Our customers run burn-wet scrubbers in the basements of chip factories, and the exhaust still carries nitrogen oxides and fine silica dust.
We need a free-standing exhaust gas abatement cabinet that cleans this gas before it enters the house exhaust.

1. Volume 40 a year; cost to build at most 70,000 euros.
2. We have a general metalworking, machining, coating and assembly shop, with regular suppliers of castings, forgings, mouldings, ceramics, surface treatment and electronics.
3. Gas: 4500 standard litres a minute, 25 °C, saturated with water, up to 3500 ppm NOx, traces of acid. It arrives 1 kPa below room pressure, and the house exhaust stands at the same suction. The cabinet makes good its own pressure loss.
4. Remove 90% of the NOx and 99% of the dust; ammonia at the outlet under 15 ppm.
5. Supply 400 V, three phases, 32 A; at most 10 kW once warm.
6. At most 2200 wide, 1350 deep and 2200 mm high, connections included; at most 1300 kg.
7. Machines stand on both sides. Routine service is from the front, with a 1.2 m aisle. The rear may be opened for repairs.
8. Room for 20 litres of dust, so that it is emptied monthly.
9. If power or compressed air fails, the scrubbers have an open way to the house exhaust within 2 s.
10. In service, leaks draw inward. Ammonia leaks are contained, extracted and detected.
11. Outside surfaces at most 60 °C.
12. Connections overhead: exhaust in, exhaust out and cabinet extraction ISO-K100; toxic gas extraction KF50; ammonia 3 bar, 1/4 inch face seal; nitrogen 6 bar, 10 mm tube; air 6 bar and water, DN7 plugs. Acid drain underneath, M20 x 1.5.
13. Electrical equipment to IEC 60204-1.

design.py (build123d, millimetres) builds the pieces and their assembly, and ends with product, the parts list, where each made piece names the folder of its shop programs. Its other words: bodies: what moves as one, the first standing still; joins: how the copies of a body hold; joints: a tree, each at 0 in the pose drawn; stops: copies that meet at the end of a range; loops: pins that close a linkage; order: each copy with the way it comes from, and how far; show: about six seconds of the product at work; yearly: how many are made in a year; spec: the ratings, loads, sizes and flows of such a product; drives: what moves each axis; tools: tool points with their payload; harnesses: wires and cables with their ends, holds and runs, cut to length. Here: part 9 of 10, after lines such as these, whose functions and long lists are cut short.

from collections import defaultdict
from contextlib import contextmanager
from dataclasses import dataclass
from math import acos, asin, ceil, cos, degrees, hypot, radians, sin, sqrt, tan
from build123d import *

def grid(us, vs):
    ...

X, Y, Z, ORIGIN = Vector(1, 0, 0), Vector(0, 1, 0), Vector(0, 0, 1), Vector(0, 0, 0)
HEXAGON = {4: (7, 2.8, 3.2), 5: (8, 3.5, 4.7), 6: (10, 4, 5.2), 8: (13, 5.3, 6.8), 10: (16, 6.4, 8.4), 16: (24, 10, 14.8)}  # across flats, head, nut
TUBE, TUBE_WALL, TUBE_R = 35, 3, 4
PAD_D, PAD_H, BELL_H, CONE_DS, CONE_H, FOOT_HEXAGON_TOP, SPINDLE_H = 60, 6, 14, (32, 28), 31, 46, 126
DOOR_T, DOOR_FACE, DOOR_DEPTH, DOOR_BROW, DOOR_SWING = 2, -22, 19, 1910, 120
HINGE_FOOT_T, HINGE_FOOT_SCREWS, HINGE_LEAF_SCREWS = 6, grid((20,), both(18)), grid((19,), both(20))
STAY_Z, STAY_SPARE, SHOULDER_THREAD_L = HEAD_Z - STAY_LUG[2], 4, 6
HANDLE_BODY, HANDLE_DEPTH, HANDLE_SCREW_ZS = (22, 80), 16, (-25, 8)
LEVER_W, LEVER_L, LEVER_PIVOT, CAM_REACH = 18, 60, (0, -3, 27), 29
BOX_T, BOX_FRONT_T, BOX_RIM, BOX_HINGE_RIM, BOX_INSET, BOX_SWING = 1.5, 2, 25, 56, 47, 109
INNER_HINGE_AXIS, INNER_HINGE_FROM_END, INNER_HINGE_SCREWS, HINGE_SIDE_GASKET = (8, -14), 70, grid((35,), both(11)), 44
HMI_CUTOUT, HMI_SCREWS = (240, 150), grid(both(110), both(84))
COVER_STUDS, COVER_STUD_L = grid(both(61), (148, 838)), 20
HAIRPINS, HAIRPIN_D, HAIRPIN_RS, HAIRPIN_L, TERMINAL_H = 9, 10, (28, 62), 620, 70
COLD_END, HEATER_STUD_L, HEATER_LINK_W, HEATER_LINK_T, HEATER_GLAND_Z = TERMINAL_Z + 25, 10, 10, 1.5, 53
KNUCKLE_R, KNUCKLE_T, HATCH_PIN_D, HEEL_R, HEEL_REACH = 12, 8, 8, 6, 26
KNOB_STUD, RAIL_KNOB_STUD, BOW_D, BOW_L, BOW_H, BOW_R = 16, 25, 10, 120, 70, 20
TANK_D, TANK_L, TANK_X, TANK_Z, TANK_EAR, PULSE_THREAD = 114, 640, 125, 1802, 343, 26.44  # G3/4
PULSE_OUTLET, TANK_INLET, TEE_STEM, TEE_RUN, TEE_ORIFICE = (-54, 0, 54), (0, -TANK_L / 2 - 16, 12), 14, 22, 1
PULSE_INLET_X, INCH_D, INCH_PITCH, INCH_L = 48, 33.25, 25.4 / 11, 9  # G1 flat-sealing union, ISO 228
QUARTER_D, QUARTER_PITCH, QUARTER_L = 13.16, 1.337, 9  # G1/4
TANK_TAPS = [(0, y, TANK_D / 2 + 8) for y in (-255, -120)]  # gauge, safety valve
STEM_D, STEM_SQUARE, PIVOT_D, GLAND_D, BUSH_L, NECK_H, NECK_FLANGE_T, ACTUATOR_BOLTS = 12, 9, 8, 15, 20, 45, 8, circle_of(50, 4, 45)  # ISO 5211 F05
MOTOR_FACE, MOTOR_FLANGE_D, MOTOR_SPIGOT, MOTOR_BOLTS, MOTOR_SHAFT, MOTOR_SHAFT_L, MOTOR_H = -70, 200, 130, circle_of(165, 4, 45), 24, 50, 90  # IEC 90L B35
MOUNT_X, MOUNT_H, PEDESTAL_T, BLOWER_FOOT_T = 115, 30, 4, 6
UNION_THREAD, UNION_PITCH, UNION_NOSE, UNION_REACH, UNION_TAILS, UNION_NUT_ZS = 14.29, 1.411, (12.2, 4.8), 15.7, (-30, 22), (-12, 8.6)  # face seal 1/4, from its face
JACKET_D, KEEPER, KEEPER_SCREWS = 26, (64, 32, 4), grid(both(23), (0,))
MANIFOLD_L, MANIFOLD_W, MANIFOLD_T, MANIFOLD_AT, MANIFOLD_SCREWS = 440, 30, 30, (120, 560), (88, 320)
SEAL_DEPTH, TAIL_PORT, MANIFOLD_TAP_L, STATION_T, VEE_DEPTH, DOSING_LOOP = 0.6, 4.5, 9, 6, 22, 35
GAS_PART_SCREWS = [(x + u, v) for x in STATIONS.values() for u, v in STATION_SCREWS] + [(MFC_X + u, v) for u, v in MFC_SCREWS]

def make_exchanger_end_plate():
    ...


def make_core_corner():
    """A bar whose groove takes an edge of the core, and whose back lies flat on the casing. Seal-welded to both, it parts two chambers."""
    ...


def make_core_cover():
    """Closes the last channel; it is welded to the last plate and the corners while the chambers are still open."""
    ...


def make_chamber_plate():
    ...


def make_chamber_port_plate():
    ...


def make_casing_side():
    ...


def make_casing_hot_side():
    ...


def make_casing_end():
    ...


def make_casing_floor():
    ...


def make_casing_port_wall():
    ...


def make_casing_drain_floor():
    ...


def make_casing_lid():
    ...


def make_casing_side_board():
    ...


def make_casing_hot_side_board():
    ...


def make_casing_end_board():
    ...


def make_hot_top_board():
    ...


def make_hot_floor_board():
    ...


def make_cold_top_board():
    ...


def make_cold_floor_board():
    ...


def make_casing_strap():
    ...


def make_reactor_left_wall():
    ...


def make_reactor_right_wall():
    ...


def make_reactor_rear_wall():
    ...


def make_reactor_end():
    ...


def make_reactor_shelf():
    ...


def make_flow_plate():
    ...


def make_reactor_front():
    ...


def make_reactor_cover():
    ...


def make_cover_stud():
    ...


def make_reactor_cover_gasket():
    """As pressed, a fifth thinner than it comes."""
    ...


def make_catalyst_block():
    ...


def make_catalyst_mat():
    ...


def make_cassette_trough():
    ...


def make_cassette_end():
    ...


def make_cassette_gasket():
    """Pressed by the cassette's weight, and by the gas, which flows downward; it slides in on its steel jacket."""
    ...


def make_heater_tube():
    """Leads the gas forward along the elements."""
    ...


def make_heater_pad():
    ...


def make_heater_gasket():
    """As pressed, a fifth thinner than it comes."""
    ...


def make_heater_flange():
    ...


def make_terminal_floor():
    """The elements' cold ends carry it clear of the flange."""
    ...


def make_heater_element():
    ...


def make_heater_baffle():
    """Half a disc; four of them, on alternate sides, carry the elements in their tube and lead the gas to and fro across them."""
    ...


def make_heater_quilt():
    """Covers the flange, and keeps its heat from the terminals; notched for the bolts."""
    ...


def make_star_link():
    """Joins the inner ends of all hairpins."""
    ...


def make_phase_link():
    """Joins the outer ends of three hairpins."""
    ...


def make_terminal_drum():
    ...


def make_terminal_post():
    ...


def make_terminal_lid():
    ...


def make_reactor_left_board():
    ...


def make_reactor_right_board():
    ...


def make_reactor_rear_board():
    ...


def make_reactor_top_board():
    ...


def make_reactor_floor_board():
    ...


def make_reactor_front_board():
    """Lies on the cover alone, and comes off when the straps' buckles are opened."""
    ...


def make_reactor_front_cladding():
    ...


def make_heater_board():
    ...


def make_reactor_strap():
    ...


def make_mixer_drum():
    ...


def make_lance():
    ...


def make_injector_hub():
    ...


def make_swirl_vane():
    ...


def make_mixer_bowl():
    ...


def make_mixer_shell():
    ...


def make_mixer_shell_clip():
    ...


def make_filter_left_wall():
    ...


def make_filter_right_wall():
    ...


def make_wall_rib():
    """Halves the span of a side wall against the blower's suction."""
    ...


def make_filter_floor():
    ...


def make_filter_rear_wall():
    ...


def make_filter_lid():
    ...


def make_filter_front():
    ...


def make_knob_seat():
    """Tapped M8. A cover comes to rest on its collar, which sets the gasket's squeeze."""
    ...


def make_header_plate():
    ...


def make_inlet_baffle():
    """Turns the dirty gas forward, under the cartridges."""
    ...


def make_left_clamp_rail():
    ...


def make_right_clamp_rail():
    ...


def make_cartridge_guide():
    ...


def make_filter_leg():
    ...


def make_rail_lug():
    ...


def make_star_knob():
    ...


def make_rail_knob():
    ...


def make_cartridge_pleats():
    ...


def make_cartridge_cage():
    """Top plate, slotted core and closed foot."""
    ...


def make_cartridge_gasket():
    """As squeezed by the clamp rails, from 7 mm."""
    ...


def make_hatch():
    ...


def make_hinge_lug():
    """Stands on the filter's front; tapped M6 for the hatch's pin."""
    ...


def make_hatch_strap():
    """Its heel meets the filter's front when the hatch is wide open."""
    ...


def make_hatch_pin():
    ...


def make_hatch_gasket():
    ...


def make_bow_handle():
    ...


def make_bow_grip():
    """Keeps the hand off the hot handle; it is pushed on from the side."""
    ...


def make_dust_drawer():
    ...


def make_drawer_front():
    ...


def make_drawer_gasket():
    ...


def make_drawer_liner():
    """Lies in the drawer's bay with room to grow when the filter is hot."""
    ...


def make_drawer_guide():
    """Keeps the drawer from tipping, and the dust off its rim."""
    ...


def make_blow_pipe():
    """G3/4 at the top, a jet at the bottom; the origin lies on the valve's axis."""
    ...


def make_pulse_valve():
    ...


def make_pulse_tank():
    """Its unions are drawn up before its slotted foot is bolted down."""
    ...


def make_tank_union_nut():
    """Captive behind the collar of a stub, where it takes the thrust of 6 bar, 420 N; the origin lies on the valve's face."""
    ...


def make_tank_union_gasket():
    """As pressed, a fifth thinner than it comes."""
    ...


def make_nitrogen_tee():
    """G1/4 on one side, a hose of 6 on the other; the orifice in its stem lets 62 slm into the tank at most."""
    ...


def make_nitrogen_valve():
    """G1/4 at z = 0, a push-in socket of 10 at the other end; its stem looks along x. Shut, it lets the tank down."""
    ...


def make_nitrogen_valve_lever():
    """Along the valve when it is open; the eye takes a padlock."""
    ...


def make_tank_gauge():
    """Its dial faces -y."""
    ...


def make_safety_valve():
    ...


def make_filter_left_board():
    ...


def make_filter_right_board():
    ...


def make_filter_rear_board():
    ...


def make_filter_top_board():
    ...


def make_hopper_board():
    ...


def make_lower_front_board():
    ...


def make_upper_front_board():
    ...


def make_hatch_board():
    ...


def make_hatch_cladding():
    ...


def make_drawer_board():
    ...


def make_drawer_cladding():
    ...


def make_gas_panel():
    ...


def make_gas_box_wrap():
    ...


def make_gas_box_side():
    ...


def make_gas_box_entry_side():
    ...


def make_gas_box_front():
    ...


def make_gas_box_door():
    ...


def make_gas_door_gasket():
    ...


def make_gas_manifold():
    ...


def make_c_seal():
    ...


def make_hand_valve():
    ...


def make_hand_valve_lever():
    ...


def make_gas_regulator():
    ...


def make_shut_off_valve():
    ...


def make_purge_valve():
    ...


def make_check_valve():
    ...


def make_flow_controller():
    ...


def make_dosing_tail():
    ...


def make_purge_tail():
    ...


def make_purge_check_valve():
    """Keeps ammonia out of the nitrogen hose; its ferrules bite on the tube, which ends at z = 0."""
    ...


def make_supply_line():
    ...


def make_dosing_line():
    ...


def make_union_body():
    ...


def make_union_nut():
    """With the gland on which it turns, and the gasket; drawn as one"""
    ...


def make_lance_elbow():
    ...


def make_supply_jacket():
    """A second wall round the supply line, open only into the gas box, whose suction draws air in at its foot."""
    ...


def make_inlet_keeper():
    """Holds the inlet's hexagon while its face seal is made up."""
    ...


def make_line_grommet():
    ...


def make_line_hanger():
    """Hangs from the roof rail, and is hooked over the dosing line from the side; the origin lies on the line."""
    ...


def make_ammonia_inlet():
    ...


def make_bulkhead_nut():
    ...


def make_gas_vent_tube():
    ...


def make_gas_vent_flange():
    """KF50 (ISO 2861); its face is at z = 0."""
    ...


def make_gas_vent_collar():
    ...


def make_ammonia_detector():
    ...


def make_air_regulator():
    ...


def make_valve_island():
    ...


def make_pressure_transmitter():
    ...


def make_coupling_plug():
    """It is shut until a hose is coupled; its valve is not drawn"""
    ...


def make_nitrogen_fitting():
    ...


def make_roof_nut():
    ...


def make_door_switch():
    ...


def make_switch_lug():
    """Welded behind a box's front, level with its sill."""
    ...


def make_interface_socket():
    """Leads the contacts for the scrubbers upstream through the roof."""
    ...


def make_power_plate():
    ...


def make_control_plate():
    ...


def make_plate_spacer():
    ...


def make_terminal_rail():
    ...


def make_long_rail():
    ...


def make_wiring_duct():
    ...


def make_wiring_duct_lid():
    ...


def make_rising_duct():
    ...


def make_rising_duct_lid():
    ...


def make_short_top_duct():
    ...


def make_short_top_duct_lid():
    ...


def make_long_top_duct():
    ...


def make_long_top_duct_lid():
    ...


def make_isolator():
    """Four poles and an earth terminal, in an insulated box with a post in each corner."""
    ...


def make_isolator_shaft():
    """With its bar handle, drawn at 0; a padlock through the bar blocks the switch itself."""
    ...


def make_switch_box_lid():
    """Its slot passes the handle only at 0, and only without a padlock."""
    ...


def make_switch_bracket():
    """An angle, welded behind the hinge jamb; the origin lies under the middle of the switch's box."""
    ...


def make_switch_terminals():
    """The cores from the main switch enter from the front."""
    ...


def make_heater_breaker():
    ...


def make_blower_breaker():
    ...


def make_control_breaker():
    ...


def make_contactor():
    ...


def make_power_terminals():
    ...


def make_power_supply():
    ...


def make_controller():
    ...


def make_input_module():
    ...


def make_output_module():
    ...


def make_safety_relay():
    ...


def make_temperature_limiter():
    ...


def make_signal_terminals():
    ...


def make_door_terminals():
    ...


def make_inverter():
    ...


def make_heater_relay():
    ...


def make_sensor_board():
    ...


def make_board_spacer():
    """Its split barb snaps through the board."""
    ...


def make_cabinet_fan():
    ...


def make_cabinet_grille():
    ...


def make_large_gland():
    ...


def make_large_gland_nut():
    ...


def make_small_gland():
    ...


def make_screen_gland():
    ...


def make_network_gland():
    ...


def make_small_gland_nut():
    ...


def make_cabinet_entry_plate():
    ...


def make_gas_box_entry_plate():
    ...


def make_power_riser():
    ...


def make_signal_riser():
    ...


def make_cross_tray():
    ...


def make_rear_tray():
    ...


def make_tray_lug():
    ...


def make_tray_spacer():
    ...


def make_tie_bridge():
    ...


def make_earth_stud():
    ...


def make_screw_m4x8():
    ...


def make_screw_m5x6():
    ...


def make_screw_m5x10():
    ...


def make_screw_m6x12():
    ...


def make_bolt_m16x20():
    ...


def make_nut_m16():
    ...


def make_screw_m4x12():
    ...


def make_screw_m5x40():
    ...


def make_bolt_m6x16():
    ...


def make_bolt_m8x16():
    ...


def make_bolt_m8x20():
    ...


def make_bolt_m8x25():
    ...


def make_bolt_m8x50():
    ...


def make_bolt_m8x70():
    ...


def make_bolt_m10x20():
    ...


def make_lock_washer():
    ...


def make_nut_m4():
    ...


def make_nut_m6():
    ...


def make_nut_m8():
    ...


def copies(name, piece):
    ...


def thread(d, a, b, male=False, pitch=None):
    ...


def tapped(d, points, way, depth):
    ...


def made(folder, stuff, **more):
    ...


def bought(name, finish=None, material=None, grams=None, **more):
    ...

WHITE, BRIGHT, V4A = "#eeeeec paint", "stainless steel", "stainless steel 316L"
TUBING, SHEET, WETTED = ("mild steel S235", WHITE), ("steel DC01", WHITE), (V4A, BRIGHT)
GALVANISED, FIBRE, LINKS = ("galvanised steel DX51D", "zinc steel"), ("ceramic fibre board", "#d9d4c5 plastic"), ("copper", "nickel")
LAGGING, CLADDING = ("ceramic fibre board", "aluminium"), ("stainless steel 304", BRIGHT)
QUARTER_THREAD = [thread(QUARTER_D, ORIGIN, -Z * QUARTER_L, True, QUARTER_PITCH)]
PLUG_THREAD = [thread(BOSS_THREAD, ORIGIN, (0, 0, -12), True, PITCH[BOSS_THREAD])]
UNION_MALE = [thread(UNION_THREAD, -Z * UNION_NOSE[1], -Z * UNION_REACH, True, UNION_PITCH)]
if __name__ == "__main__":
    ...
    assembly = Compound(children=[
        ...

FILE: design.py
        *copies("Exchanger end plate", make_exchanger_end_plate()),  # Exchanger end plate
        *copies("Core corner", make_core_corner()),  # Core corner
        *copies("Core cover", make_core_cover()),  # Core cover
        *copies("Chamber plate", make_chamber_plate()),  # Chamber plate
        *copies("Chamber port plate", make_chamber_port_plate()),  # Chamber port plate
        *copies("Casing side", make_casing_side()),  # Casing side
        *copies("Casing hot side", make_casing_hot_side()),  # Casing hot side
        *copies("Casing end", make_casing_end()),  # Casing end
        *copies("Casing floor", make_casing_floor()),  # Casing floor
        *copies("Casing port wall", make_casing_port_wall()),  # Casing port wall
        *copies("Casing drain floor", make_casing_drain_floor()),  # Casing drain floor
        *copies("Casing lid", make_casing_lid()),  # Casing lid
        *copies("Casing side board", make_casing_side_board()),  # Casing side board
        *copies("Casing hot side board", make_casing_hot_side_board()),  # Casing hot side board
        *copies("Casing end board", make_casing_end_board()),  # Casing end board
        *copies("Hot top board", make_hot_top_board()),  # Hot top board
        *copies("Hot floor board", make_hot_floor_board()),  # Hot floor board
        *copies("Cold top board", make_cold_top_board()),  # Cold top board
        *copies("Cold floor board", make_cold_floor_board()),  # Cold floor board
        *copies("Casing strap", make_casing_strap()),  # Casing strap
        *copies("Reactor left wall", make_reactor_left_wall()),  # Reactor left wall
        *copies("Reactor right wall", make_reactor_right_wall()),  # Reactor right wall
        *copies("Reactor rear wall", make_reactor_rear_wall()),  # Reactor rear wall
        *copies("Reactor end", make_reactor_end()),  # Reactor end
        *copies("Reactor shelf", make_reactor_shelf()),  # Reactor shelf
        *copies("Flow plate", make_flow_plate()),  # Flow plate
        *copies("Reactor front", make_reactor_front()),  # Reactor front
        *copies("Reactor cover", make_reactor_cover()),  # Reactor cover
        *copies("Cover stud", make_cover_stud()),  # Cover stud
        *copies("Reactor cover gasket", make_reactor_cover_gasket()),  # Reactor cover gasket
        *copies("Catalyst block", make_catalyst_block()),  # Catalyst block
        *copies("Catalyst mat", make_catalyst_mat()),  # Catalyst mat
        *copies("Cassette trough", make_cassette_trough()),  # Cassette trough
        *copies("Cassette end", make_cassette_end()),  # Cassette end
        *copies("Cassette gasket", make_cassette_gasket()),  # Cassette gasket
        *copies("Heater tube", make_heater_tube()),  # Heater tube
        *copies("Heater pad", make_heater_pad()),  # Heater pad
        *copies("Heater gasket", make_heater_gasket()),  # Heater gasket
        *copies("Heater flange", make_heater_flange()),  # Heater flange
        *copies("Terminal floor", make_terminal_floor()),  # Terminal floor
        *copies("Heater element", make_heater_element()),  # Heater element
        *copies("Heater baffle", make_heater_baffle()),  # Heater baffle
        *copies("Heater quilt", make_heater_quilt()),  # Heater quilt
        *copies("Star link", make_star_link()),  # Star link
        *copies("Phase link", make_phase_link()),  # Phase link
        *copies("Terminal drum", make_terminal_drum()),  # Terminal drum
        *copies("Terminal post", make_terminal_post()),  # Terminal post
        *copies("Terminal lid", make_terminal_lid()),  # Terminal lid
        *copies("Reactor left board", make_reactor_left_board()),  # Reactor left board
        *copies("Reactor right board", make_reactor_right_board()),  # Reactor right board
        *copies("Reactor rear board", make_reactor_rear_board()),  # Reactor rear board
        *copies("Reactor top board", make_reactor_top_board()),  # Reactor top board
        *copies("Reactor floor board", make_reactor_floor_board()),  # Reactor floor board
        *copies("Reactor front board", make_reactor_front_board()),  # Reactor front board
        *copies("Reactor front cladding", make_reactor_front_cladding()),  # Reactor front cladding
        *copies("Heater board", make_heater_board()),  # Heater board
        *copies("Reactor strap", make_reactor_strap()),  # Reactor strap
        *copies("Mixer drum", make_mixer_drum()),  # Mixer drum
        *copies("Lance", make_lance()),  # Lance
        *copies("Injector hub", make_injector_hub()),  # Injector hub
        *copies("Swirl vane", make_swirl_vane()),  # Swirl vane
        *copies("Mixer bowl", make_mixer_bowl()),  # Mixer bowl
        *copies("Mixer shell", make_mixer_shell()),  # Mixer shell
        *copies("Mixer shell clip", make_mixer_shell_clip()),  # Mixer shell clip
        *copies("Filter left wall", make_filter_left_wall()),  # Filter left wall
        *copies("Filter right wall", make_filter_right_wall()),  # Filter right wall
        *copies("Wall rib", make_wall_rib()),  # Wall rib
        *copies("Filter floor", make_filter_floor()),  # Filter floor
        *copies("Filter rear wall", make_filter_rear_wall()),  # Filter rear wall
        *copies("Filter lid", make_filter_lid()),  # Filter lid
        *copies("Filter front", make_filter_front()),  # Filter front
        *copies("Knob seat", make_knob_seat()),  # Knob seat
        *copies("Header plate", make_header_plate()),  # Header plate
        *copies("Inlet baffle", make_inlet_baffle()),  # Inlet baffle
        *copies("Left clamp rail", make_left_clamp_rail()),  # Left clamp rail
        *copies("Right clamp rail", make_right_clamp_rail()),  # Right clamp rail
        *copies("Cartridge guide", make_cartridge_guide()),  # Cartridge guide
        *copies("Filter leg", make_filter_leg()),  # Filter leg
        *copies("Rail lug", make_rail_lug()),  # Rail lug
        *copies("Star knob", make_star_knob()),  # Star knob
        *copies("Rail knob", make_rail_knob()),  # Rail knob
        *copies("Cartridge pleats", make_cartridge_pleats()),  # Cartridge pleats
        *copies("Cartridge cage", make_cartridge_cage()),  # Cartridge cage
        *copies("Cartridge gasket", make_cartridge_gasket()),  # Cartridge gasket
        *copies("Hatch", make_hatch()),  # Hatch
        *copies("Hinge lug", make_hinge_lug()),  # Hinge lug
        *copies("Hatch strap", make_hatch_strap()),  # Hatch strap
        *copies("Hatch pin", make_hatch_pin()),  # Hatch pin
        *copies("Hatch gasket", make_hatch_gasket()),  # Hatch gasket
        *copies("Bow handle", make_bow_handle()),  # Bow handle
        *copies("Bow grip", make_bow_grip()),  # Bow grip
        *copies("Dust drawer", make_dust_drawer()),  # Dust drawer
        *copies("Drawer front", make_drawer_front()),  # Drawer front
        *copies("Drawer gasket", make_drawer_gasket()),  # Drawer gasket
        *copies("Drawer liner", make_drawer_liner()),  # Drawer liner
        *copies("Drawer guide", make_drawer_guide()),  # Drawer guide
        *copies("Blow pipe", make_blow_pipe()),  # Blow pipe
        *copies("Pulse valve", make_pulse_valve()),  # Pulse valve
        *copies("Pulse tank", make_pulse_tank()),  # Pulse tank
        *copies("Tank union nut", make_tank_union_nut()),  # Tank union nut
        *copies("Tank union gasket", make_tank_union_gasket()),  # Tank union gasket
        *copies("Nitrogen tee", make_nitrogen_tee()),  # Nitrogen tee
        *copies("Nitrogen valve", make_nitrogen_valve()),  # Nitrogen valve
        *copies("Nitrogen valve lever", make_nitrogen_valve_lever()),  # Nitrogen valve lever
        *copies("Tank gauge", make_tank_gauge()),  # Tank gauge
        *copies("Safety valve", make_safety_valve()),  # Safety valve
        *copies("Filter left board", make_filter_left_board()),  # Filter left board
        *copies("Filter right board", make_filter_right_board()),  # Filter right board
        *copies("Filter rear board", make_filter_rear_board()),  # Filter rear board
        *copies("Filter top board", make_filter_top_board()),  # Filter top board
        *copies("Hopper board", make_hopper_board()),  # Hopper board
        *copies("Lower front board", make_lower_front_board()),  # Lower front board
        *copies("Upper front board", make_upper_front_board()),  # Upper front board
        *copies("Hatch board", make_hatch_board()),  # Hatch board
        *copies("Hatch cladding", make_hatch_cladding()),  # Hatch cladding
        *copies("Drawer board", make_drawer_board()),  # Drawer board
        *copies("Drawer cladding", make_drawer_cladding()),  # Drawer cladding
        *copies("Gas panel", make_gas_panel()),  # Gas panel
        *copies("Gas box wrap", make_gas_box_wrap()),  # Gas box wrap
        *copies("Gas box side", make_gas_box_side()),  # Gas box side
        *copies("Gas box entry side", make_gas_box_entry_side()),  # Gas box entry side
        *copies("Gas box front", make_gas_box_front()),  # Gas box front
        *copies("Gas box door", make_gas_box_door()),  # Gas box door
        *copies("Gas door gasket", make_gas_door_gasket()),  # Gas door gasket
        *copies("Gas manifold", make_gas_manifold()),  # Gas manifold
        *copies("C-seal", make_c_seal()),  # C-seal
        *copies("Hand valve", make_hand_valve()),  # Hand valve
        *copies("Hand valve lever", make_hand_valve_lever()),  # Hand valve lever
        *copies("Gas regulator", make_gas_regulator()),  # Gas regulator
        *copies("Shut-off valve", make_shut_off_valve()),  # Shut-off valve
        *copies("Purge valve", make_purge_valve()),  # Purge valve
        *copies("Check valve", make_check_valve()),  # Check valve
        *copies("Flow controller", make_flow_controller()),  # Flow controller
        *copies("Dosing tail", make_dosing_tail()),  # Dosing tail
        *copies("Purge tail", make_purge_tail()),  # Purge tail
        *copies("Purge check valve", make_purge_check_valve()),  # Purge check valve
        *copies("Supply line", make_supply_line()),  # Supply line
        *copies("Dosing line", make_dosing_line()),  # Dosing line
        *copies("Union body", make_union_body()),  # Union body
        *copies("Union nut", make_union_nut()),  # Union nut
        *copies("Lance elbow", make_lance_elbow()),  # Lance elbow
        *copies("Supply jacket", make_supply_jacket()),  # Supply jacket
        *copies("Inlet keeper", make_inlet_keeper()),  # Inlet keeper
        *copies("Line grommet", make_line_grommet()),  # Line grommet
        *copies("Line hanger", make_line_hanger()),  # Line hanger
        *copies("Ammonia inlet", make_ammonia_inlet()),  # Ammonia inlet
        *copies("Bulkhead nut", make_bulkhead_nut()),  # Bulkhead nut
        *copies("Gas vent tube", make_gas_vent_tube()),  # Gas vent tube
        *copies("Gas vent flange", make_gas_vent_flange()),  # Gas vent flange
        *copies("Gas vent collar", make_gas_vent_collar()),  # Gas vent collar
        *copies("Ammonia detector", make_ammonia_detector()),  # Ammonia detector
        *copies("Air regulator", make_air_regulator()),  # Air regulator
        *copies("Valve island", make_valve_island()),  # Valve island

        *copies("Pressure transmitter", make_pressure_transmitter()),  # Pressure transmitter
        *copies("Coupling plug", make_coupling_plug()),  # Coupling plug
        *copies("Nitrogen fitting", make_nitrogen_fitting()),  # Nitrogen fitting
        *copies("Roof nut", make_roof_nut()),  # Roof nut
        *copies("Door switch", make_door_switch()),  # Door switch
        *copies("Switch lug", make_switch_lug()),  # Switch lug
        *copies("Interface socket", make_interface_socket()),  # Interface socket
        *copies("Power plate", make_power_plate()),  # Power plate
        *copies("Control plate", make_control_plate()),  # Control plate
        *copies("Plate spacer", make_plate_spacer()),  # Plate spacer
        *copies("Terminal rail", make_terminal_rail()),  # Terminal rail
        *copies("Long rail", make_long_rail()),  # Long rail
        *copies("Wiring duct", make_wiring_duct()),  # Wiring duct
        *copies("Wiring duct lid", make_wiring_duct_lid()),  # Wiring duct lid
        *copies("Rising duct", make_rising_duct()),  # Rising duct
        *copies("Rising duct lid", make_rising_duct_lid()),  # Rising duct lid
        *copies("Short top duct", make_short_top_duct()),  # Short top duct
        *copies("Short top duct lid", make_short_top_duct_lid()),  # Short top duct lid
        *copies("Long top duct", make_long_top_duct()),  # Long top duct
        *copies("Long top duct lid", make_long_top_duct_lid()),  # Long top duct lid
        *copies("Isolator", make_isolator()),  # Isolator
        *copies("Isolator shaft", make_isolator_shaft()),  # Isolator shaft
        *copies("Switch box lid", make_switch_box_lid()),  # Switch box lid
        *copies("Switch bracket", make_switch_bracket()),  # Switch bracket
        *copies("Switch terminals", make_switch_terminals()),  # Switch terminals
        *copies("Heater breaker", make_heater_breaker()),  # Heater breaker
        *copies("Blower breaker", make_blower_breaker()),  # Blower breaker
        *copies("Control breaker", make_control_breaker()),  # Control breaker
        *copies("Contactor", make_contactor()),  # Contactor
        *copies("Power terminals", make_power_terminals()),  # Power terminals
        *copies("Power supply", make_power_supply()),  # Power supply
        *copies("Controller", make_controller()),  # Controller
        *copies("Input module", make_input_module()),  # Input module
        *copies("Output module", make_output_module()),  # Output module
        *copies("Safety relay", make_safety_relay()),  # Safety relay
        *copies("Temperature limiter", make_temperature_limiter()),  # Temperature limiter
        *copies("Signal terminals", make_signal_terminals()),  # Signal terminals
        *copies("Door terminals", make_door_terminals()),  # Door terminals
        *copies("Inverter", make_inverter()),  # Inverter
        *copies("Heater relay", make_heater_relay()),  # Heater relay
        *copies("Sensor board", make_sensor_board()),  # Sensor board
        *copies("Board spacer", make_board_spacer()),  # Board spacer
        *copies("Cabinet fan", make_cabinet_fan()),  # Cabinet fan
        *copies("Cabinet grille", make_cabinet_grille()),  # Cabinet grille
        *copies("Large gland", make_large_gland()),  # Large gland
        *copies("Large gland nut", make_large_gland_nut()),  # Large gland nut
        *copies("Small gland", make_small_gland()),  # Small gland
        *copies("Screen gland", make_screen_gland()),  # Screen gland
        *copies("Network gland", make_network_gland()),  # Network gland
        *copies("Small gland nut", make_small_gland_nut()),  # Small gland nut
        *copies("Cabinet entry plate", make_cabinet_entry_plate()),  # Cabinet entry plate
        *copies("Gas box entry plate", make_gas_box_entry_plate()),  # Gas box entry plate
        *copies("Power riser", make_power_riser()),  # Power riser
        *copies("Signal riser", make_signal_riser()),  # Signal riser
        *copies("Cross tray", make_cross_tray()),  # Cross tray
        *copies("Rear tray", make_rear_tray()),  # Rear tray
        *copies("Tray lug", make_tray_lug()),  # Tray lug
        *copies("Tray spacer", make_tray_spacer()),  # Tray spacer
        *copies("Tie bridge", make_tie_bridge()),  # Tie bridge
        *copies("Earth stud", make_earth_stud()),  # Earth stud
        *copies("Screw M4x8", make_screw_m4x8()),  # Screw M4x8
        *copies("Screw M5x6", make_screw_m5x6()),  # Screw M5x6
        *copies("Screw M5x10", make_screw_m5x10()),  # Screw M5x10
        *copies("Screw M6x12", make_screw_m6x12()),  # Screw M6x12
        *copies("Bolt M16x20", make_bolt_m16x20()),  # Bolt M16x20
        *copies("Nut M16", make_nut_m16()),  # Nut M16
        *copies("Screw M4x12", make_screw_m4x12()),  # Screw M4x12
        *copies("Screw M5x40", make_screw_m5x40()),  # Screw M5x40
        *copies("Bolt M6x16", make_bolt_m6x16()),  # Bolt M6x16
        *copies("Bolt M8x16", make_bolt_m8x16()),  # Bolt M8x16
        *copies("Bolt M8x20", make_bolt_m8x20()),  # Bolt M8x20
        *copies("Bolt M8x25", make_bolt_m8x25()),  # Bolt M8x25
        *copies("Bolt M8x50", make_bolt_m8x50()),  # Bolt M8x50
        *copies("Bolt M8x70", make_bolt_m8x70()),  # Bolt M8x70
        *copies("Bolt M10x20", make_bolt_m10x20()),  # Bolt M10x20
        *copies("Nut M4", make_nut_m4()),  # Nut M4
        *copies("Nut M6", make_nut_m6()),  # Nut M6
        *copies("Nut M8", make_nut_m8()),  # Nut M8
        *copies("Lock washer", make_lock_washer()),  # Lock washer
    ])

# Supplies, all through the roof:
#   400 V, three phases, N and earth, 32 A: gland, lockable main switch right under it, then 5 x 6 mm2 down the hinge jamb to the switch terminals and breakers
#   24 V 10 A, 0 V earthed: from the power supply, behind control breaker 1; control breaker 2 protects its output, and the signal terminals each field cable at 2.5 A
#   air, 6 bar: plug, regulator, valve island (8 mm hose); nitrogen, 6 bar: lockable valve (10 mm), then an orifice each to pulse tank and purge valve; ammonia, 3 bar: face seal
#   rinse water, 4 l/min with the blower stopped: plug, nozzle (8 mm hose); it leaves with the condensate by two traps in the floor (16 mm hose)
# Loads:
#   heater, 12 kW, 17.3 A: heater breaker, both contactors, heater relay (4 x 4 mm2)
#   blower, 2.2 kW, 4.6 A: blower breaker, inverter with safe torque off (4 x 1.5 mm2, screened)
#   three pulse valves of 18 W, six pilots of 1 W, flow controller: controller and its modules, by the signal terminals; the cabinet fan runs straight from 24 V
#   touch panel, four buttons: controller, by a control cable and a network cable over the right door's hinges
#   emergency stop, enable switch, six door switches (large doors, gas box, both power doors), two ammonia detectors, temperature limiter: safety relay, which drops contactors, inverter, pulse valves and all pilots but the purge
#   flow contact, suction switches of gas box and cabinet: safety relay, which drops the contactors and both ammonia shut-offs
#   two thermocouples, three pressure transmitters, two NOx sensors, ammonia slip sensor: sensor board, and on by CAN; the thermocouple on the heater's sheath: limiter, 600 C
#   flow signal, level switch, position switches of the three valves: controller, which calls for ammonia only with the catalyst hot
#   contacts "on line" and "alarm" for the scrubbers upstream: output module, to the socket in the roof
product = {
    "name": "Exhaust gas abatement cabinet",
    "yearly": 40,
    "pieces": {
        "Front left post": made("front_left_post", TUBING),
        "Rear post": made("rear_post", TUBING),
        "Middle post": made("middle_post", TUBING),
        "Front right post": made("front_right_post", TUBING),
        "Side base rail": made("side_base_rail", TUBING),
        "Side seam rail": made("side_seam_rail", TUBING),
        "Cross rail": made("cross_rail", TUBING),
        "Roof rail": made("roof_rail", TUBING),
        "Long base rail": made("long_base_rail", TUBING),
        "Long upper rail": made("long_upper_rail", TUBING),
        "Right bay rail": made("right_bay_rail", TUBING),
        "Outer deck beam": made("outer_deck_beam", TUBING),
        "Middle deck beam": made("middle_deck_beam", TUBING),
        "Deck strut": made("deck_strut", TUBING),
        "Mullion": made("mullion", TUBING),
        "Hinge jamb": made("hinge_jamb", TUBING),
        "Panel upright": made("panel_upright", TUBING),
        "Blower beam": made("blower_beam", TUBING),
        "Filter beam": made("filter_beam", TUBING),
        "Post plug": made("post_plug", TUBING),
        "Foot bush": made("foot_bush", TUBING),
        "Foot spindle": bought("levelling foot M16 x 80, pad 60, 10 kN", BRIGHT, "stainless steel 304", 400, threads=[thread(16, (0, 0, FOOT_HEXAGON_TOP + HEXAGON[16][2]), (0, 0, SPINDLE_H), True)]),
        "Foot pad": bought("levelling foot M16 x 80, pad 60, 10 kN", "black rubber", "rubber NBR", 20),
        "Left floor pan": made("left_floor_pan", SHEET),
        "Middle floor pan": made("middle_floor_pan", SHEET),
        "Right floor pan": made("right_floor_pan", SHEET),
        "Intake collar": made("intake_collar", TUBING),
        "Anchor nut": bought("blind rivet nut M10", BRIGHT, "stainless steel 304", 10, threads=tapped(10, [ORIGIN], -Z, 16)),
        "Beam nut": bought("blind rivet nut M8, flush head", BRIGHT, "stainless steel 304", 6, threads=tapped(8, [ORIGIN], -Z, 16)),
        "Lower side sheet": made("lower_side_sheet", SHEET),
        "Upper side sheet": made("upper_side_sheet", SHEET),
        "Left back sheet": made("left_back_sheet", SHEET),
        "Right back sheet": made("right_back_sheet", SHEET),
        "Roof": made("roof", SHEET),
        "Filler": made("filler", SHEET),
        "Filler bracket": made("filler_bracket", SHEET),
        "Left door": made("left_door", SHEET),
        "Middle door": made("middle_door", SHEET),
        "Right door": made("right_door", SHEET),
        "Left door gasket": bought("hollow EPDM sponge profile 10 x 28, joined frame 542 x 1272", "black rubber", "foam", 150),
        "Middle door gasket": bought("hollow EPDM sponge profile 10 x 28, joined frame 665 x 1272", "black rubber", "foam", 160),
        "Right door gasket": bought("hollow EPDM sponge profile 10 x 28, joined frame 709 x 1800", "black rubber", "foam", 210),
        "Hinge frame leaf": bought("corner hinge 60, die-cast zinc", "black paint", "zinc", 85, threads=tapped(5, [(u, 0, v) for u, v in HINGE_FOOT_SCREWS], -Y, HINGE_FOOT_T)),
        "Hinge door leaf": bought("corner hinge 60, die-cast zinc", "black paint", "zinc", 55, threads=tapped(5, [(u, DOOR_FACE, v) for u, v in HINGE_LEAF_SCREWS], -Y, 4.8)),
        "Door stay": made("door_stay", GALVANISED),
        "Stay lug": made("stay_lug", TUBING),
        "Shoulder screw": bought("shoulder screw M6 x 6, shoulder 8 x 3.2", BRIGHT, "stainless steel 304", 8, threads=[thread(6, ORIGIN, -Z * SHOULDER_THREAD_L, True)]),
        "Handle housing": bought("lift-and-turn compression latch with detent", "black plastic", "PA6-GF30", 45, threads=tapped(4, [(0, HANDLE_DEPTH, z) for z in HANDLE_SCREW_ZS], -Y, 7.5)),
        "Handle bracket": bought("latch mounting bracket", "zinc steel", "steel DC01", 28),
        "Handle shaft": bought("lift-and-turn compression latch with detent", "blackened steel", "steel C45", 22, threads=tapped(4, [(0, TUBE - DOOR_FACE + 3, LEVER_PIVOT[2])], -Y, 10)),
        "Handle lever": bought("lift-and-turn compression latch with detent", "black plastic", "zinc", 40),
        "Latch cam": bought("latch cam 29", "zinc steel", "mild steel S235", 13),
        "Inner hinge arm": bought("concealed cabinet hinge, weld-on", "zinc steel", "mild steel S235", 45, threads=tapped(5, [(u, 0, v) for u, v in INNER_HINGE_SCREWS], -Y, 5)),
        "Inner hinge eye": bought("concealed cabinet hinge, weld-on", WHITE, "mild steel S235", 15),
        "Lock housing": bought("quarter-turn lock, double bit, with detent", "#e6e6e4 plastic", "PA6-GF30", 20, threads=[thread(22, ORIGIN, (0, 0, -16), True, 1.5)]),
        "Lock insert": bought("quarter-turn lock, double bit, with detent", "blackened steel", "zinc", 18, threads=tapped(4, [(0, 0, DOOR_FACE - BOX_FRONT_T - 3)], Z, 10)),
        "Ring nut": bought("panel nut M22 x 1.5", "black plastic", "PA6-GF30", 3, threads=[thread(22, ORIGIN, (0, 0, 5), pitch=1.5)]),
        "Power box wrap": made("power_box_wrap", SHEET),
        "Power box left side": made("power_box_left_side", SHEET),
        "Power box right side": made("power_box_right_side", SHEET),
        "Power box front": made("power_box_front", SHEET),
        "Lower left door": made("lower_left_door", SHEET),
        "Lower right door": made("lower_right_door", SHEET),
        "Meeting strip": made("meeting_strip", SHEET),
        "Lower door gasket": bought("hollow EPDM sponge profile 10 x 28, joined frame 489 x 477", "black rubber", "foam", 80),
        "Door stiffener": made("door_stiffener", TUBING),
        "Control box wrap": made("control_box_wrap", SHEET),
        "Control box side": made("control_box_side", SHEET),
        "Control box front": made("control_box_front", SHEET),
        "Control door": made("control_door", SHEET),
        "Control door gasket": bought("hollow EPDM sponge profile 10 x 28, joined frame 338 x 569", "black rubber", "foam", 75),
        "Touch panel case": bought("touch panel 9 inch 24 V 20 W", "black plastic", "PC-ABS", 1400, threads=tapped(4, HMI_SCREWS, Z, 6.5)),
        "Touch panel bezel": bought("touch panel 9 inch 24 V 20 W", "#dedbd6 plastic", "aluminium 5052-H32", 80),
        "Touch panel keypad": bought("touch panel 9 inch 24 V 20 W", "#dedbd6 plastic", "aluminium 5052-H32", 80),
        "Touch panel screen": bought("touch panel 9 inch 24 V 20 W", "#50535f plastic", "PET", 60),
        "Rotary switch": bought("rotary cam switch 0-1 with detent, 22 mm, 24 V", "#707070 plastic", "PA6", 110, threads=[thread(22, ORIGIN, (0, 0, -14), True, 1.5)]),
        "Rotary switch knob": bought("rotary cam switch 0-1 with detent, 22 mm, 24 V", "#7a7a7a plastic", "PA6", 20),
        "Stop guard": bought("emergency stop guard 22 mm, SEMI S2", "#e8b23a plastic", "PA6", 30),
        "Stop switch": bought("emergency stop button 22 mm, latching, 2 NC", "#9a9a9a plastic", "PA6", 45, threads=[thread(22, ORIGIN, (0, 0, -14), True, 1.5)]),
        "Stop mushroom": bought("emergency stop button 22 mm, latching, 2 NC", "#d0402e plastic", "PA6", 15),
        "Legend holder": bought("legend holder 30 x 50 with blank plate", "black plastic", "PA6", 3),
        "Legend plate": bought("legend holder 30 x 50 with blank plate", "#e4e4e4 plastic", "ABS", 1),
        "Button switch": bought("push button 22 mm, spring return, lit 24 V", "black plastic", "PA6", 30, threads=[thread(22, ORIGIN, (0, 0, -14), True, 1.5)]),
        "Green button": bought("push button 22 mm, spring return, lit 24 V", "#2f9a35 plastic", "PC", 3),
        "Blue button": bought("push button 22 mm, spring return, lit 24 V", "#3a5ca8 plastic", "PC", 3),
        "White button": bought("push button 22 mm, spring return, lit 24 V", "#c8c8c8 plastic", "PC", 3),
        "Service socket": bought("USB service socket 22 mm with cap", "black plastic", "PA6", 25, threads=[thread(22, ORIGIN, (0, 0, -14), True, 1.5)]),
        "Duct flange": made("duct_flange", WETTED),
        "Duct gasket": bought("graphite gasket 127 x 101 x 2.5", "dark grey plastic", "graphite", 10),
        "V-band clamp": bought("V-band clamp 126, band clip with T-bolt", BRIGHT, "stainless steel 304", 80, flexible=True),
        "Stub": made("stub", WETTED),
        "Long stub": made("long_stub", WETTED),
        "Tap stub": made("tap_stub", WETTED),
        "Mixer feed tube": made("mixer_feed_tube", WETTED),
        "Clean gas tube": made("clean_gas_tube", WETTED),
        "Down tube": made("down_tube", WETTED),
        "Suction tube": made("suction_tube", WETTED),
        "Riser tube": made("riser_tube", WETTED),
        "Bellows": made("bellows", WETTED),
        "Bellows ring": made("bellows_ring", WETTED),
        "Elbow": bought("weld bend DIN 11852 DN100, 104 x 2", BRIGHT, V4A, 800),
        "Tee": bought("weld tee DIN 11852 DN100, 104 x 2", BRIGHT, V4A, 1300),
        "Reducer": bought("weld reducer 154 x 104 x 2", BRIGHT, V4A, 950),
        "Port flange": made("port_flange", WETTED),
        "Port plate": made("port_plate", WETTED),
        "Sleeve": bought("FKM sleeve 104 x 70", "black rubber", "rubber FKM", 170),
        "Hose clip": bought("worm-drive hose clip DIN 3017 100-120", BRIGHT, "stainless steel 304", 40, flexible=True),
        "Leg": made("leg", WETTED),
        "Sensor boss": made("sensor_boss", WETTED),
        "Duct shell": bought("mineral wool pipe half shell 104 x 25, foil-faced", "aluminium", "ceramic fibre board", 220),
        "Feed tube shell": bought("mineral wool pipe half shell 104 x 25, foil-faced, short", "aluminium", "ceramic fibre board", 100),
        "Reducer shell": bought("mineral wool half shell for a reducer 154 to 104, foil-faced", "aluminium", "ceramic fibre board", 160),
        "Elbow shell": bought("mineral wool half shell for a bend 104 x 25, foil-faced", "aluminium", "ceramic fibre board", 100),
        "Link shell": bought("mineral wool flange cover half 104 x 25, foil-faced", "aluminium", "ceramic fibre board", 140),
        "Link shell clip": bought("worm-drive hose clip DIN 3017 210-230", BRIGHT, "stainless steel 304", 65, flexible=True),
        "Lacing wire": bought("stainless lacing wire 1 mm, 0.55 m", BRIGHT, "stainless steel 304", 3.5, flexible=True),
        "Packing": bought("ceramic fibre rope 13 square, four turns", *FIBRE[::-1], 110),
        "Short packing": bought("ceramic fibre rope 13 square, two turns", *FIBRE[::-1], 55),
        "Lifting lug": made("lifting_lug", WETTED),
        "Long socket": made("long_socket", WETTED),
        "Thermocouple": bought("thermocouple type K 6 x 155, tip sprung 10 mm, with head, M20 x 1.5", "aluminium", V4A, 270, threads=PLUG_THREAD),
        "NOx sensor": bought("NOx sensor, zirconia, heated 24 V 20 W, M20 x 1.5", BRIGHT, V4A, 110, threads=PLUG_THREAD),
        "Ammonia slip sensor": bought("ammonia sensor, heated 24 V 12 W, M20 x 1.5", BRIGHT, V4A, 100, threads=PLUG_THREAD),
        "Flow sensor": bought("thermal flow sensor 0 to 20 m/s, 120 C, 24 V 2.4 W, 4-20 mA and limit contact, M20 x 1.5", BRIGHT, V4A, 160, threads=PLUG_THREAD),
        "Pressure tap": bought("tube fitting 6 mm, M20 x 1.5", BRIGHT, V4A, 55, threads=PLUG_THREAD),
        "Hose elbow": bought("swivel elbow fitting M20 x 1.5 to 16 mm hose, bore 12", BRIGHT, V4A, 130, threads=PLUG_THREAD),
        "Rinse nozzle": bought("full cone nozzle 4 l/min at 3 bar, with swivel elbow for 8 mm hose, M20 x 1.5", BRIGHT, V4A, 210, threads=PLUG_THREAD),
        "Relief valve": bought("pressure and vacuum relief valve, opens at 0.2 kPa either way, passes 110 l/min at 0.5 kPa, 150 C, M20 x 1.5, swivel outlet for 16 mm hose", BRIGHT, V4A, 420, threads=PLUG_THREAD),
        "Valve body": made("valve_body", WETTED),
        "Valve seat": bought("butterfly valve liner DN100, FKM", "black rubber", "rubber FKM", 65),
        "Valve disc": made("valve_disc", WETTED),
        "Disc pin": bought("ISO2338 4x18", BRIGHT, V4A),
        "Valve neck": made("valve_neck", WETTED),
        "Valve stem": made("valve_stem", ("stainless steel 17-4PH", BRIGHT)),
        "Stem bush": made("stem_bush", ("PTFE", "white plastic")),
        "Pivot bush": made("pivot_bush", ("PTFE", "white plastic")),
        "Stem O-ring": bought("ORING 12x2", "black rubber", "rubber FKM"),
        "Actuator case": bought("pneumatic quarter-turn actuator F05, spring return, 12 N m at 6 bar, with position switches", "#8d949b paint", "aluminium 6063-T6", 1350, threads=tapped(6, ACTUATOR_BOLTS, Z, 10)),
        "Actuator pinion": bought("pneumatic quarter-turn actuator F05, spring return, 12 N m at 6 bar, with position switches", "#e8c21c plastic", "steel C45", 200),
        "Scroll": made("scroll", WETTED),
        "Scroll tongue": made("scroll_tongue", WETTED),
        "Blower back cheek": made("blower_back_cheek", WETTED),
        "Blower front cheek": made("blower_front_cheek", WETTED),
        "Cheek ring": made("cheek_ring", WETTED),
        "Blower outlet plate": made("blower_outlet_plate", WETTED),
        "Blower foot": made("blower_foot", WETTED),
        "Motor adapter": made("motor_adapter", WETTED),
        "Lip seal": bought("radial shaft seal 35 x 47 x 7, FKM jacket, PTFE lip for dry running to 25 m/s", "black rubber", "rubber FKM", 12),
        "Inlet cover": made("inlet_cover", WETTED),
        "Cheek gasket": bought("expanded PTFE gasket 400 x 365 x 2.5, cut to size", "white plastic", "PTFE", 45),
        "Impeller hub": made("impeller_hub", WETTED),
        "Wear sleeve": bought("thin-walled shaft wear sleeve 35 x 13, hard-coated and ground", BRIGHT, "stainless steel 304", 4),
        "Impeller disc": made("impeller_disc", WETTED),
        "Impeller blade": made("impeller_blade", WETTED),
        "Impeller shroud": made("impeller_shroud", WETTED),
        "Impeller washer": made("impeller_washer", WETTED),
        "Motor case": bought("three-phase motor IEC 90L B35, 2.2 kW 400 V, 5600 rpm on inverter, bearings 6205", "#4f6f8f paint", "aluminium A380", 12700),
        "Motor shaft": bought("three-phase motor IEC 90L B35, 2.2 kW 400 V, 5600 rpm on inverter, bearings 6205", BRIGHT, "steel C45", 4800, threads=tapped(8, [(0, 0, MOTOR_SHAFT_L)], -Z, 19)),
        "Motor key": bought("parallel key DIN 6885 A 8 x 7 x 40", BRIGHT, "stainless steel 316", 17),
        "Motor pedestal": made("motor_pedestal", ("mild steel S235", WHITE)),
        "Rubber mount": bought("rubber-metal mount 30 x 30, M8 stud and thread", "black rubber", "rubber NR", 50, threads=[thread(8, ORIGIN, (0, 0, -12), True), thread(8, (0, 0, MOUNT_H), (0, 0, MOUNT_H - 13))]),
        "Exchanger plate": made("exchanger_plate", WETTED),
        "Exchanger end plate": made("exchanger_end_plate", WETTED),
        "Core corner": made("core_corner", WETTED),
        "Core cover": made("core_cover", WETTED),
        "Chamber plate": made("chamber_plate", WETTED),
        "Chamber port plate": made("chamber_port_plate", WETTED),
        "Casing side": made("casing_side", WETTED),
        "Casing hot side": made("casing_hot_side", WETTED),
        "Casing end": made("casing_end", WETTED),
        "Casing floor": made("casing_floor", WETTED),
        "Casing port wall": made("casing_port_wall", WETTED),
        "Casing drain floor": made("casing_drain_floor", WETTED),
        "Casing lid": made("casing_lid", WETTED),
        "Casing side board": made("casing_side_board", LAGGING),
        "Casing hot side board": made("casing_hot_side_board", LAGGING),
        "Casing end board": made("casing_end_board", LAGGING),
        "Hot top board": made("hot_top_board", LAGGING),
        "Hot floor board": made("hot_floor_board", LAGGING),
        "Cold top board": made("cold_top_board", LAGGING),
        "Cold floor board": made("cold_floor_board", LAGGING),
        "Casing strap": bought("stainless band 16 x 0.5 with buckle clip, 2.2 m", BRIGHT, "stainless steel 304", 150, flexible=True),
        "Reactor left wall": made("reactor_left_wall", WETTED),
        "Reactor right wall": made("reactor_right_wall", WETTED),
        "Reactor rear wall": made("reactor_rear_wall", WETTED),
        "Reactor end": made("reactor_end", WETTED),
        "Reactor shelf": made("reactor_shelf", WETTED),
        "Flow plate": made("flow_plate", WETTED),
        "Reactor front": made("reactor_front", WETTED),
        "Reactor cover": made("reactor_cover", WETTED),
        "Cover stud": bought("weld stud ISO 13918 M8 x 20", BRIGHT, V4A, 8, threads=[thread(8, ORIGIN, Z * COVER_STUD_L, True)]),
        "Reactor cover gasket": bought("graphite laminate gasket 400 x 715 x 2.5, cut to size", "dark grey plastic", "graphite", 260),
        "Catalyst block": made("catalyst_block", ("ceramic C410", "#cdb26a plastic")),
        "Catalyst mat": bought("ceramic fibre mat 2 x 240, wound round the blocks", "#e8e4da plastic", "ceramic fibre board", 250),
        "Cassette trough": made("cassette_trough", WETTED),
        "Cassette end": made("cassette_end", WETTED),
        "Cassette gasket": bought("metal-jacketed gasket 309 x 309 x 2, graphite in 316L", BRIGHT, "graphite", 90),
        "Heater tube": made("heater_tube", WETTED),
        "Heater pad": made("heater_pad", WETTED),
        "Heater gasket": bought("graphite gasket 210 x 150 x 2.5", "dark grey plastic", "graphite", 35),
        "Heater flange": made("heater_flange", WETTED),
        "Terminal floor": made("terminal_floor", WETTED),
        "Heater element": bought("tubular heating element, hairpin 10 x 620, 230 V 1330 W", "#6f6258 steel", "nickel alloy 625", 420, threads=[thread(4, (r, 0, COLD_END), (r, 0, COLD_END + HEATER_STUD_L), True) for r in HAIRPIN_RS]),
        "Heater baffle": made("heater_baffle", WETTED),
        "Heater quilt": bought("mineral wool quilt 208 x 23, sewn in glass cloth", *FIBRE[::-1], 110),
        "Star link": made("star_link", LINKS),
        "Phase link": made("phase_link", LINKS),
        "Terminal drum": made("terminal_drum", WETTED),
        "Terminal post": made("terminal_post", WETTED),
        "Terminal lid": made("terminal_lid", WETTED),
        "Reactor left board": made("reactor_left_board", LAGGING),
        "Reactor right board": made("reactor_right_board", LAGGING),
        "Reactor rear board": made("reactor_rear_board", LAGGING),
        "Reactor top board": made("reactor_top_board", LAGGING),
        "Reactor floor board": made("reactor_floor_board", LAGGING),
        "Reactor front board": made("reactor_front_board", LAGGING),
        "Reactor front cladding": made("reactor_front_cladding", CLADDING),
        "Heater board": made("heater_board", LAGGING),
        "Reactor strap": bought("stainless band 16 x 0.5 with buckle clip, 2.4 m", BRIGHT, "stainless steel 304", 160, flexible=True),
        "Mixer drum": made("mixer_drum", WETTED),
        "Lance": made("lance", WETTED),
        "Injector hub": made("injector_hub", WETTED),
        "Swirl vane": made("swirl_vane", WETTED),
        "Mixer bowl": made("mixer_bowl", WETTED),
        "Mixer shell": bought("mineral wool pipe half shell 154 x 50, foil-faced", "aluminium", "ceramic fibre board", 620),
        "Mixer shell clip": bought("worm-drive hose clip DIN 3017 240-260", BRIGHT, "stainless steel 304", 75, flexible=True),
        "Filter left wall": made("filter_left_wall", WETTED),
        "Filter right wall": made("filter_right_wall", WETTED),
        "Wall rib": made("wall_rib", WETTED),
        "Filter floor": made("filter_floor", WETTED),
        "Filter rear wall": made("filter_rear_wall", WETTED),
        "Filter lid": made("filter_lid", WETTED),
        "Filter front": made("filter_front", WETTED),
        "Knob seat": made("knob_seat", WETTED),
        "Header plate": made("header_plate", WETTED),
        "Inlet baffle": made("inlet_baffle", WETTED),
        "Left clamp rail": made("left_clamp_rail", WETTED),
        "Right clamp rail": made("right_clamp_rail", WETTED),
        "Cartridge guide": made("cartridge_guide", WETTED),
        "Filter leg": made("filter_leg", WETTED),
        "Rail lug": made("rail_lug", WETTED),
        "Star knob": bought("star knob DIN 6336 32, stainless stud M8 x 16", "black plastic", "bakelite", 35, threads=[thread(8, ORIGIN, (0, 0, -KNOB_STUD), True)]),
        "Rail knob": bought("star knob DIN 6336 32, stainless stud M8 x 25", "black plastic", "bakelite", 38, threads=[thread(8, ORIGIN, (0, 0, -RAIL_KNOB_STUD), True)]),
        "Cartridge pleats": bought("filter cartridge 220 x 600, PTFE membrane on pleated glass fibre, potted, silicone sponge seal, 200 C, 2.6 m2", "#f1ede2 plastic", "ceramic fibre board", 1900),
        "Cartridge cage": bought("filter cartridge 220 x 600, PTFE membrane on pleated glass fibre, potted, silicone sponge seal, 200 C, 2.6 m2", BRIGHT, V4A, 1900),
        "Cartridge gasket": bought("filter cartridge 220 x 600, PTFE membrane on pleated glass fibre, potted, silicone sponge seal, 200 C, 2.6 m2", "#b4472e rubber", "foam", 14),
        "Hatch": made("hatch", WETTED),
        "Hinge lug": made("hinge_lug", WETTED),
        "Hatch strap": made("hatch_strap", WETTED),
        "Hatch pin": bought("shoulder screw M6 x 8, shoulder 8 x 8.2, hardened", BRIGHT, "stainless steel 420", 10, threads=[thread(6, ORIGIN, -Z * KNUCKLE_T, True)]),
        "Hatch gasket": bought("silicone sponge gasket 12 x 6, 200 C, joined frame 354 x 654", "#b4472e rubber", "foam", 40),
        "Bow handle": made("bow_handle", WETTED),
        "Bow grip": bought("slit silicone grip sleeve 10 x 20 x 80", "black rubber", "silicone", 22),
        "Dust drawer": made("dust_drawer", WETTED),
        "Drawer front": made("drawer_front", WETTED),
        "Drawer gasket": bought("silicone sponge gasket 12 x 6, 200 C, joined frame 244 x 176", "#b4472e rubber", "foam", 16),
        "Drawer liner": made("drawer_liner", ("PTFE", "white plastic")),
        "Drawer guide": made("drawer_guide", WETTED),
        "Blow pipe": made("blow_pipe", WETTED),
        "Pulse valve": bought("diaphragm pulse valve 3/4, solenoid 24 V 18 W", "aluminium", "aluminium A380", 600, threads=[thread(PULSE_THREAD, (0, 0, -24), (0, 0, -7), pitch=1.814), thread(INCH_D, X * PULSE_INLET_X, X * (PULSE_INLET_X - 14), True, INCH_PITCH)]),
        "Pulse tank": bought("pulse tank 6 litres, 8 bar, three 3/4 outlets with union nuts G1", "#3f6aa0 paint", "pressure vessel steel P355", 6200, threads=[thread(QUARTER_D, point, Vector(point) + way * 11, pitch=QUARTER_PITCH) for point, way in [(TANK_INLET, Y), *grid(TANK_TAPS, [-Z])]]),
        "Nitrogen tee": bought("tee G1/4 with 1 mm orifice, G1/4 socket and push-in 6", BRIGHT, "stainless steel 316", 55, threads=[*QUARTER_THREAD, thread(QUARTER_D, (TEE_RUN, 0, TEE_STEM), (TEE_RUN - QUARTER_L - 2, 0, TEE_STEM), pitch=QUARTER_PITCH)]),
        "Nitrogen valve": bought("lockable venting ball valve G1/4 to push-in 10", BRIGHT, "stainless steel 316", 130, threads=QUARTER_THREAD),
        "Nitrogen valve lever": bought("lockable venting ball valve G1/4 to push-in 10", "#c0281e plastic", "PA6-GF30", 6),
        "Tank gauge": bought("pressure gauge 40, 0-10 bar, G1/4", BRIGHT, "stainless steel 304", 80, threads=QUARTER_THREAD),
        "Safety valve": bought("safety valve G1/4, set to 8 bar", BRIGHT, "stainless steel 316", 60, threads=QUARTER_THREAD),
        "Filter left board": made("filter_left_board", LAGGING),
        "Filter right board": made("filter_right_board", LAGGING),
        "Filter rear board": made("filter_rear_board", LAGGING),
        "Filter top board": made("filter_top_board", LAGGING),
        "Hopper board": made("hopper_board", LAGGING),
        "Lower front board": made("lower_front_board", LAGGING),
        "Upper front board": made("upper_front_board", LAGGING),
        "Hatch board": made("hatch_board", LAGGING),
        "Hatch cladding": made("hatch_cladding", CLADDING),
        "Drawer board": made("drawer_board", LAGGING),
        "Drawer cladding": made("drawer_cladding", CLADDING),
        "Gas panel": made("gas_panel", GALVANISED),
        "Gas box wrap": made("gas_box_wrap", ("stainless steel 304", BRIGHT)),
        "Gas box side": made("gas_box_side", ("stainless steel 304", BRIGHT)),
        "Gas box entry side": made("gas_box_entry_side", ("stainless steel 304", BRIGHT)),
        "Gas box front": made("gas_box_front", ("stainless steel 304", BRIGHT)),
        "Gas box door": made("gas_box_door", ("stainless steel 304", BRIGHT)),
        "Gas door gasket": bought("hollow EPDM sponge profile 10 x 28, joined frame 312 x 632", "black rubber", "foam", 80),
        "Gas manifold": made("gas_manifold", WETTED, threads=tapped(4, GAS_PART_SCREWS, -Z, MANIFOLD_TAP_L) + tapped(5, [(x, 0, -MANIFOLD_T) for x in MANIFOLD_SCREWS], Z, MANIFOLD_TAP_L)),
        "C-seal": bought("C-seal 1.125, 316L", BRIGHT, V4A, 0.1),
        "Hand valve": bought("manual diaphragm valve, surface mount 1.125, quarter turn with detent", BRIGHT, V4A, 170),
        "Hand valve lever": bought("manual diaphragm valve, surface mount 1.125, quarter turn with detent", "#c0281e plastic", "aluminium 6061-T6", 20),
        "Gas regulator": bought("pressure regulator 0-4 bar, surface mount 1.125", BRIGHT, V4A, 260),
        "Shut-off valve": bought("pneumatic diaphragm valve, normally closed, surface mount 1.125", "#5b86c0 paint", V4A, 190),
        "Purge valve": bought("pneumatic diaphragm valve, three ports, surface mount 1.125", "#5b86c0 paint", V4A, 190),
        "Check valve": bought("check valve, surface mount 1.125", BRIGHT, V4A, 110),
        "Flow controller": bought("mass flow controller, ammonia 30 slm, normally open, 24 V 5 W, down port", "#3c4450 paint", V4A, 900),
        "Dosing tail": made("dosing_tail", WETTED),
        "Purge tail": made("purge_tail", WETTED),
        "Purge check valve": bought("check valve with 0.6 mm orifice, compression fitting 1/4 to push-in 6", BRIGHT, V4A, 70),
        "Supply line": made("supply_line", WETTED),
        "Dosing line": made("dosing_line", WETTED),
        "Union body": bought("face seal 1/4 male connector with weld tail", BRIGHT, V4A, 28, threads=UNION_MALE),
        "Union nut": bought("face seal 1/4 weld gland with female nut and gasket", BRIGHT, V4A, 36, threads=[thread(UNION_THREAD, Z * UNION_NUT_ZS[0], ORIGIN, pitch=UNION_PITCH)]),
        "Lance elbow": bought("face seal 1/4 male elbow with weld socket 10", BRIGHT, V4A, 80, threads=UNION_MALE),
        "Supply jacket": made("supply_jacket", WETTED),
        "Inlet keeper": made("inlet_keeper", WETTED, threads=tapped(5, KEEPER_SCREWS, Z, KEEPER[2])),
        "Line grommet": bought("slit grommet for a 1/4 tube in a 23 mm hole", "black rubber", "silicone", 3),
        "Line hanger": made("line_hanger", CLADDING),
        "Ammonia inlet": bought("face seal 1/4 male bulkhead with weld tail", BRIGHT, V4A, 60, threads=[thread(UNION_THREAD, ORIGIN, (0, 0, 23.2), True, UNION_PITCH)]),
        "Bulkhead nut": bought("bulkhead nut 9/16-18", BRIGHT, "stainless steel 316", 6, threads=[thread(UNION_THREAD, ORIGIN, (0, 0, 4), pitch=UNION_PITCH)]),
        "Gas vent tube": made("gas_vent_tube", ("stainless steel 304", BRIGHT)),
        "Gas vent flange": made("gas_vent_flange", ("stainless steel 304", BRIGHT)),
        "Gas vent collar": made("gas_vent_collar", ("stainless steel 304", BRIGHT)),
        "Ammonia detector": bought("ammonia leak detector 0-100 ppm, 24 V 2 W, alarm contact at 25 ppm, M20 x 1.5", BRIGHT, V4A, 180, threads=PLUG_THREAD),
        "Air regulator": bought("filter regulator G1/4 with gauge, 0-8 bar", "#b9bdc2 plastic", "aluminium A380", 380),
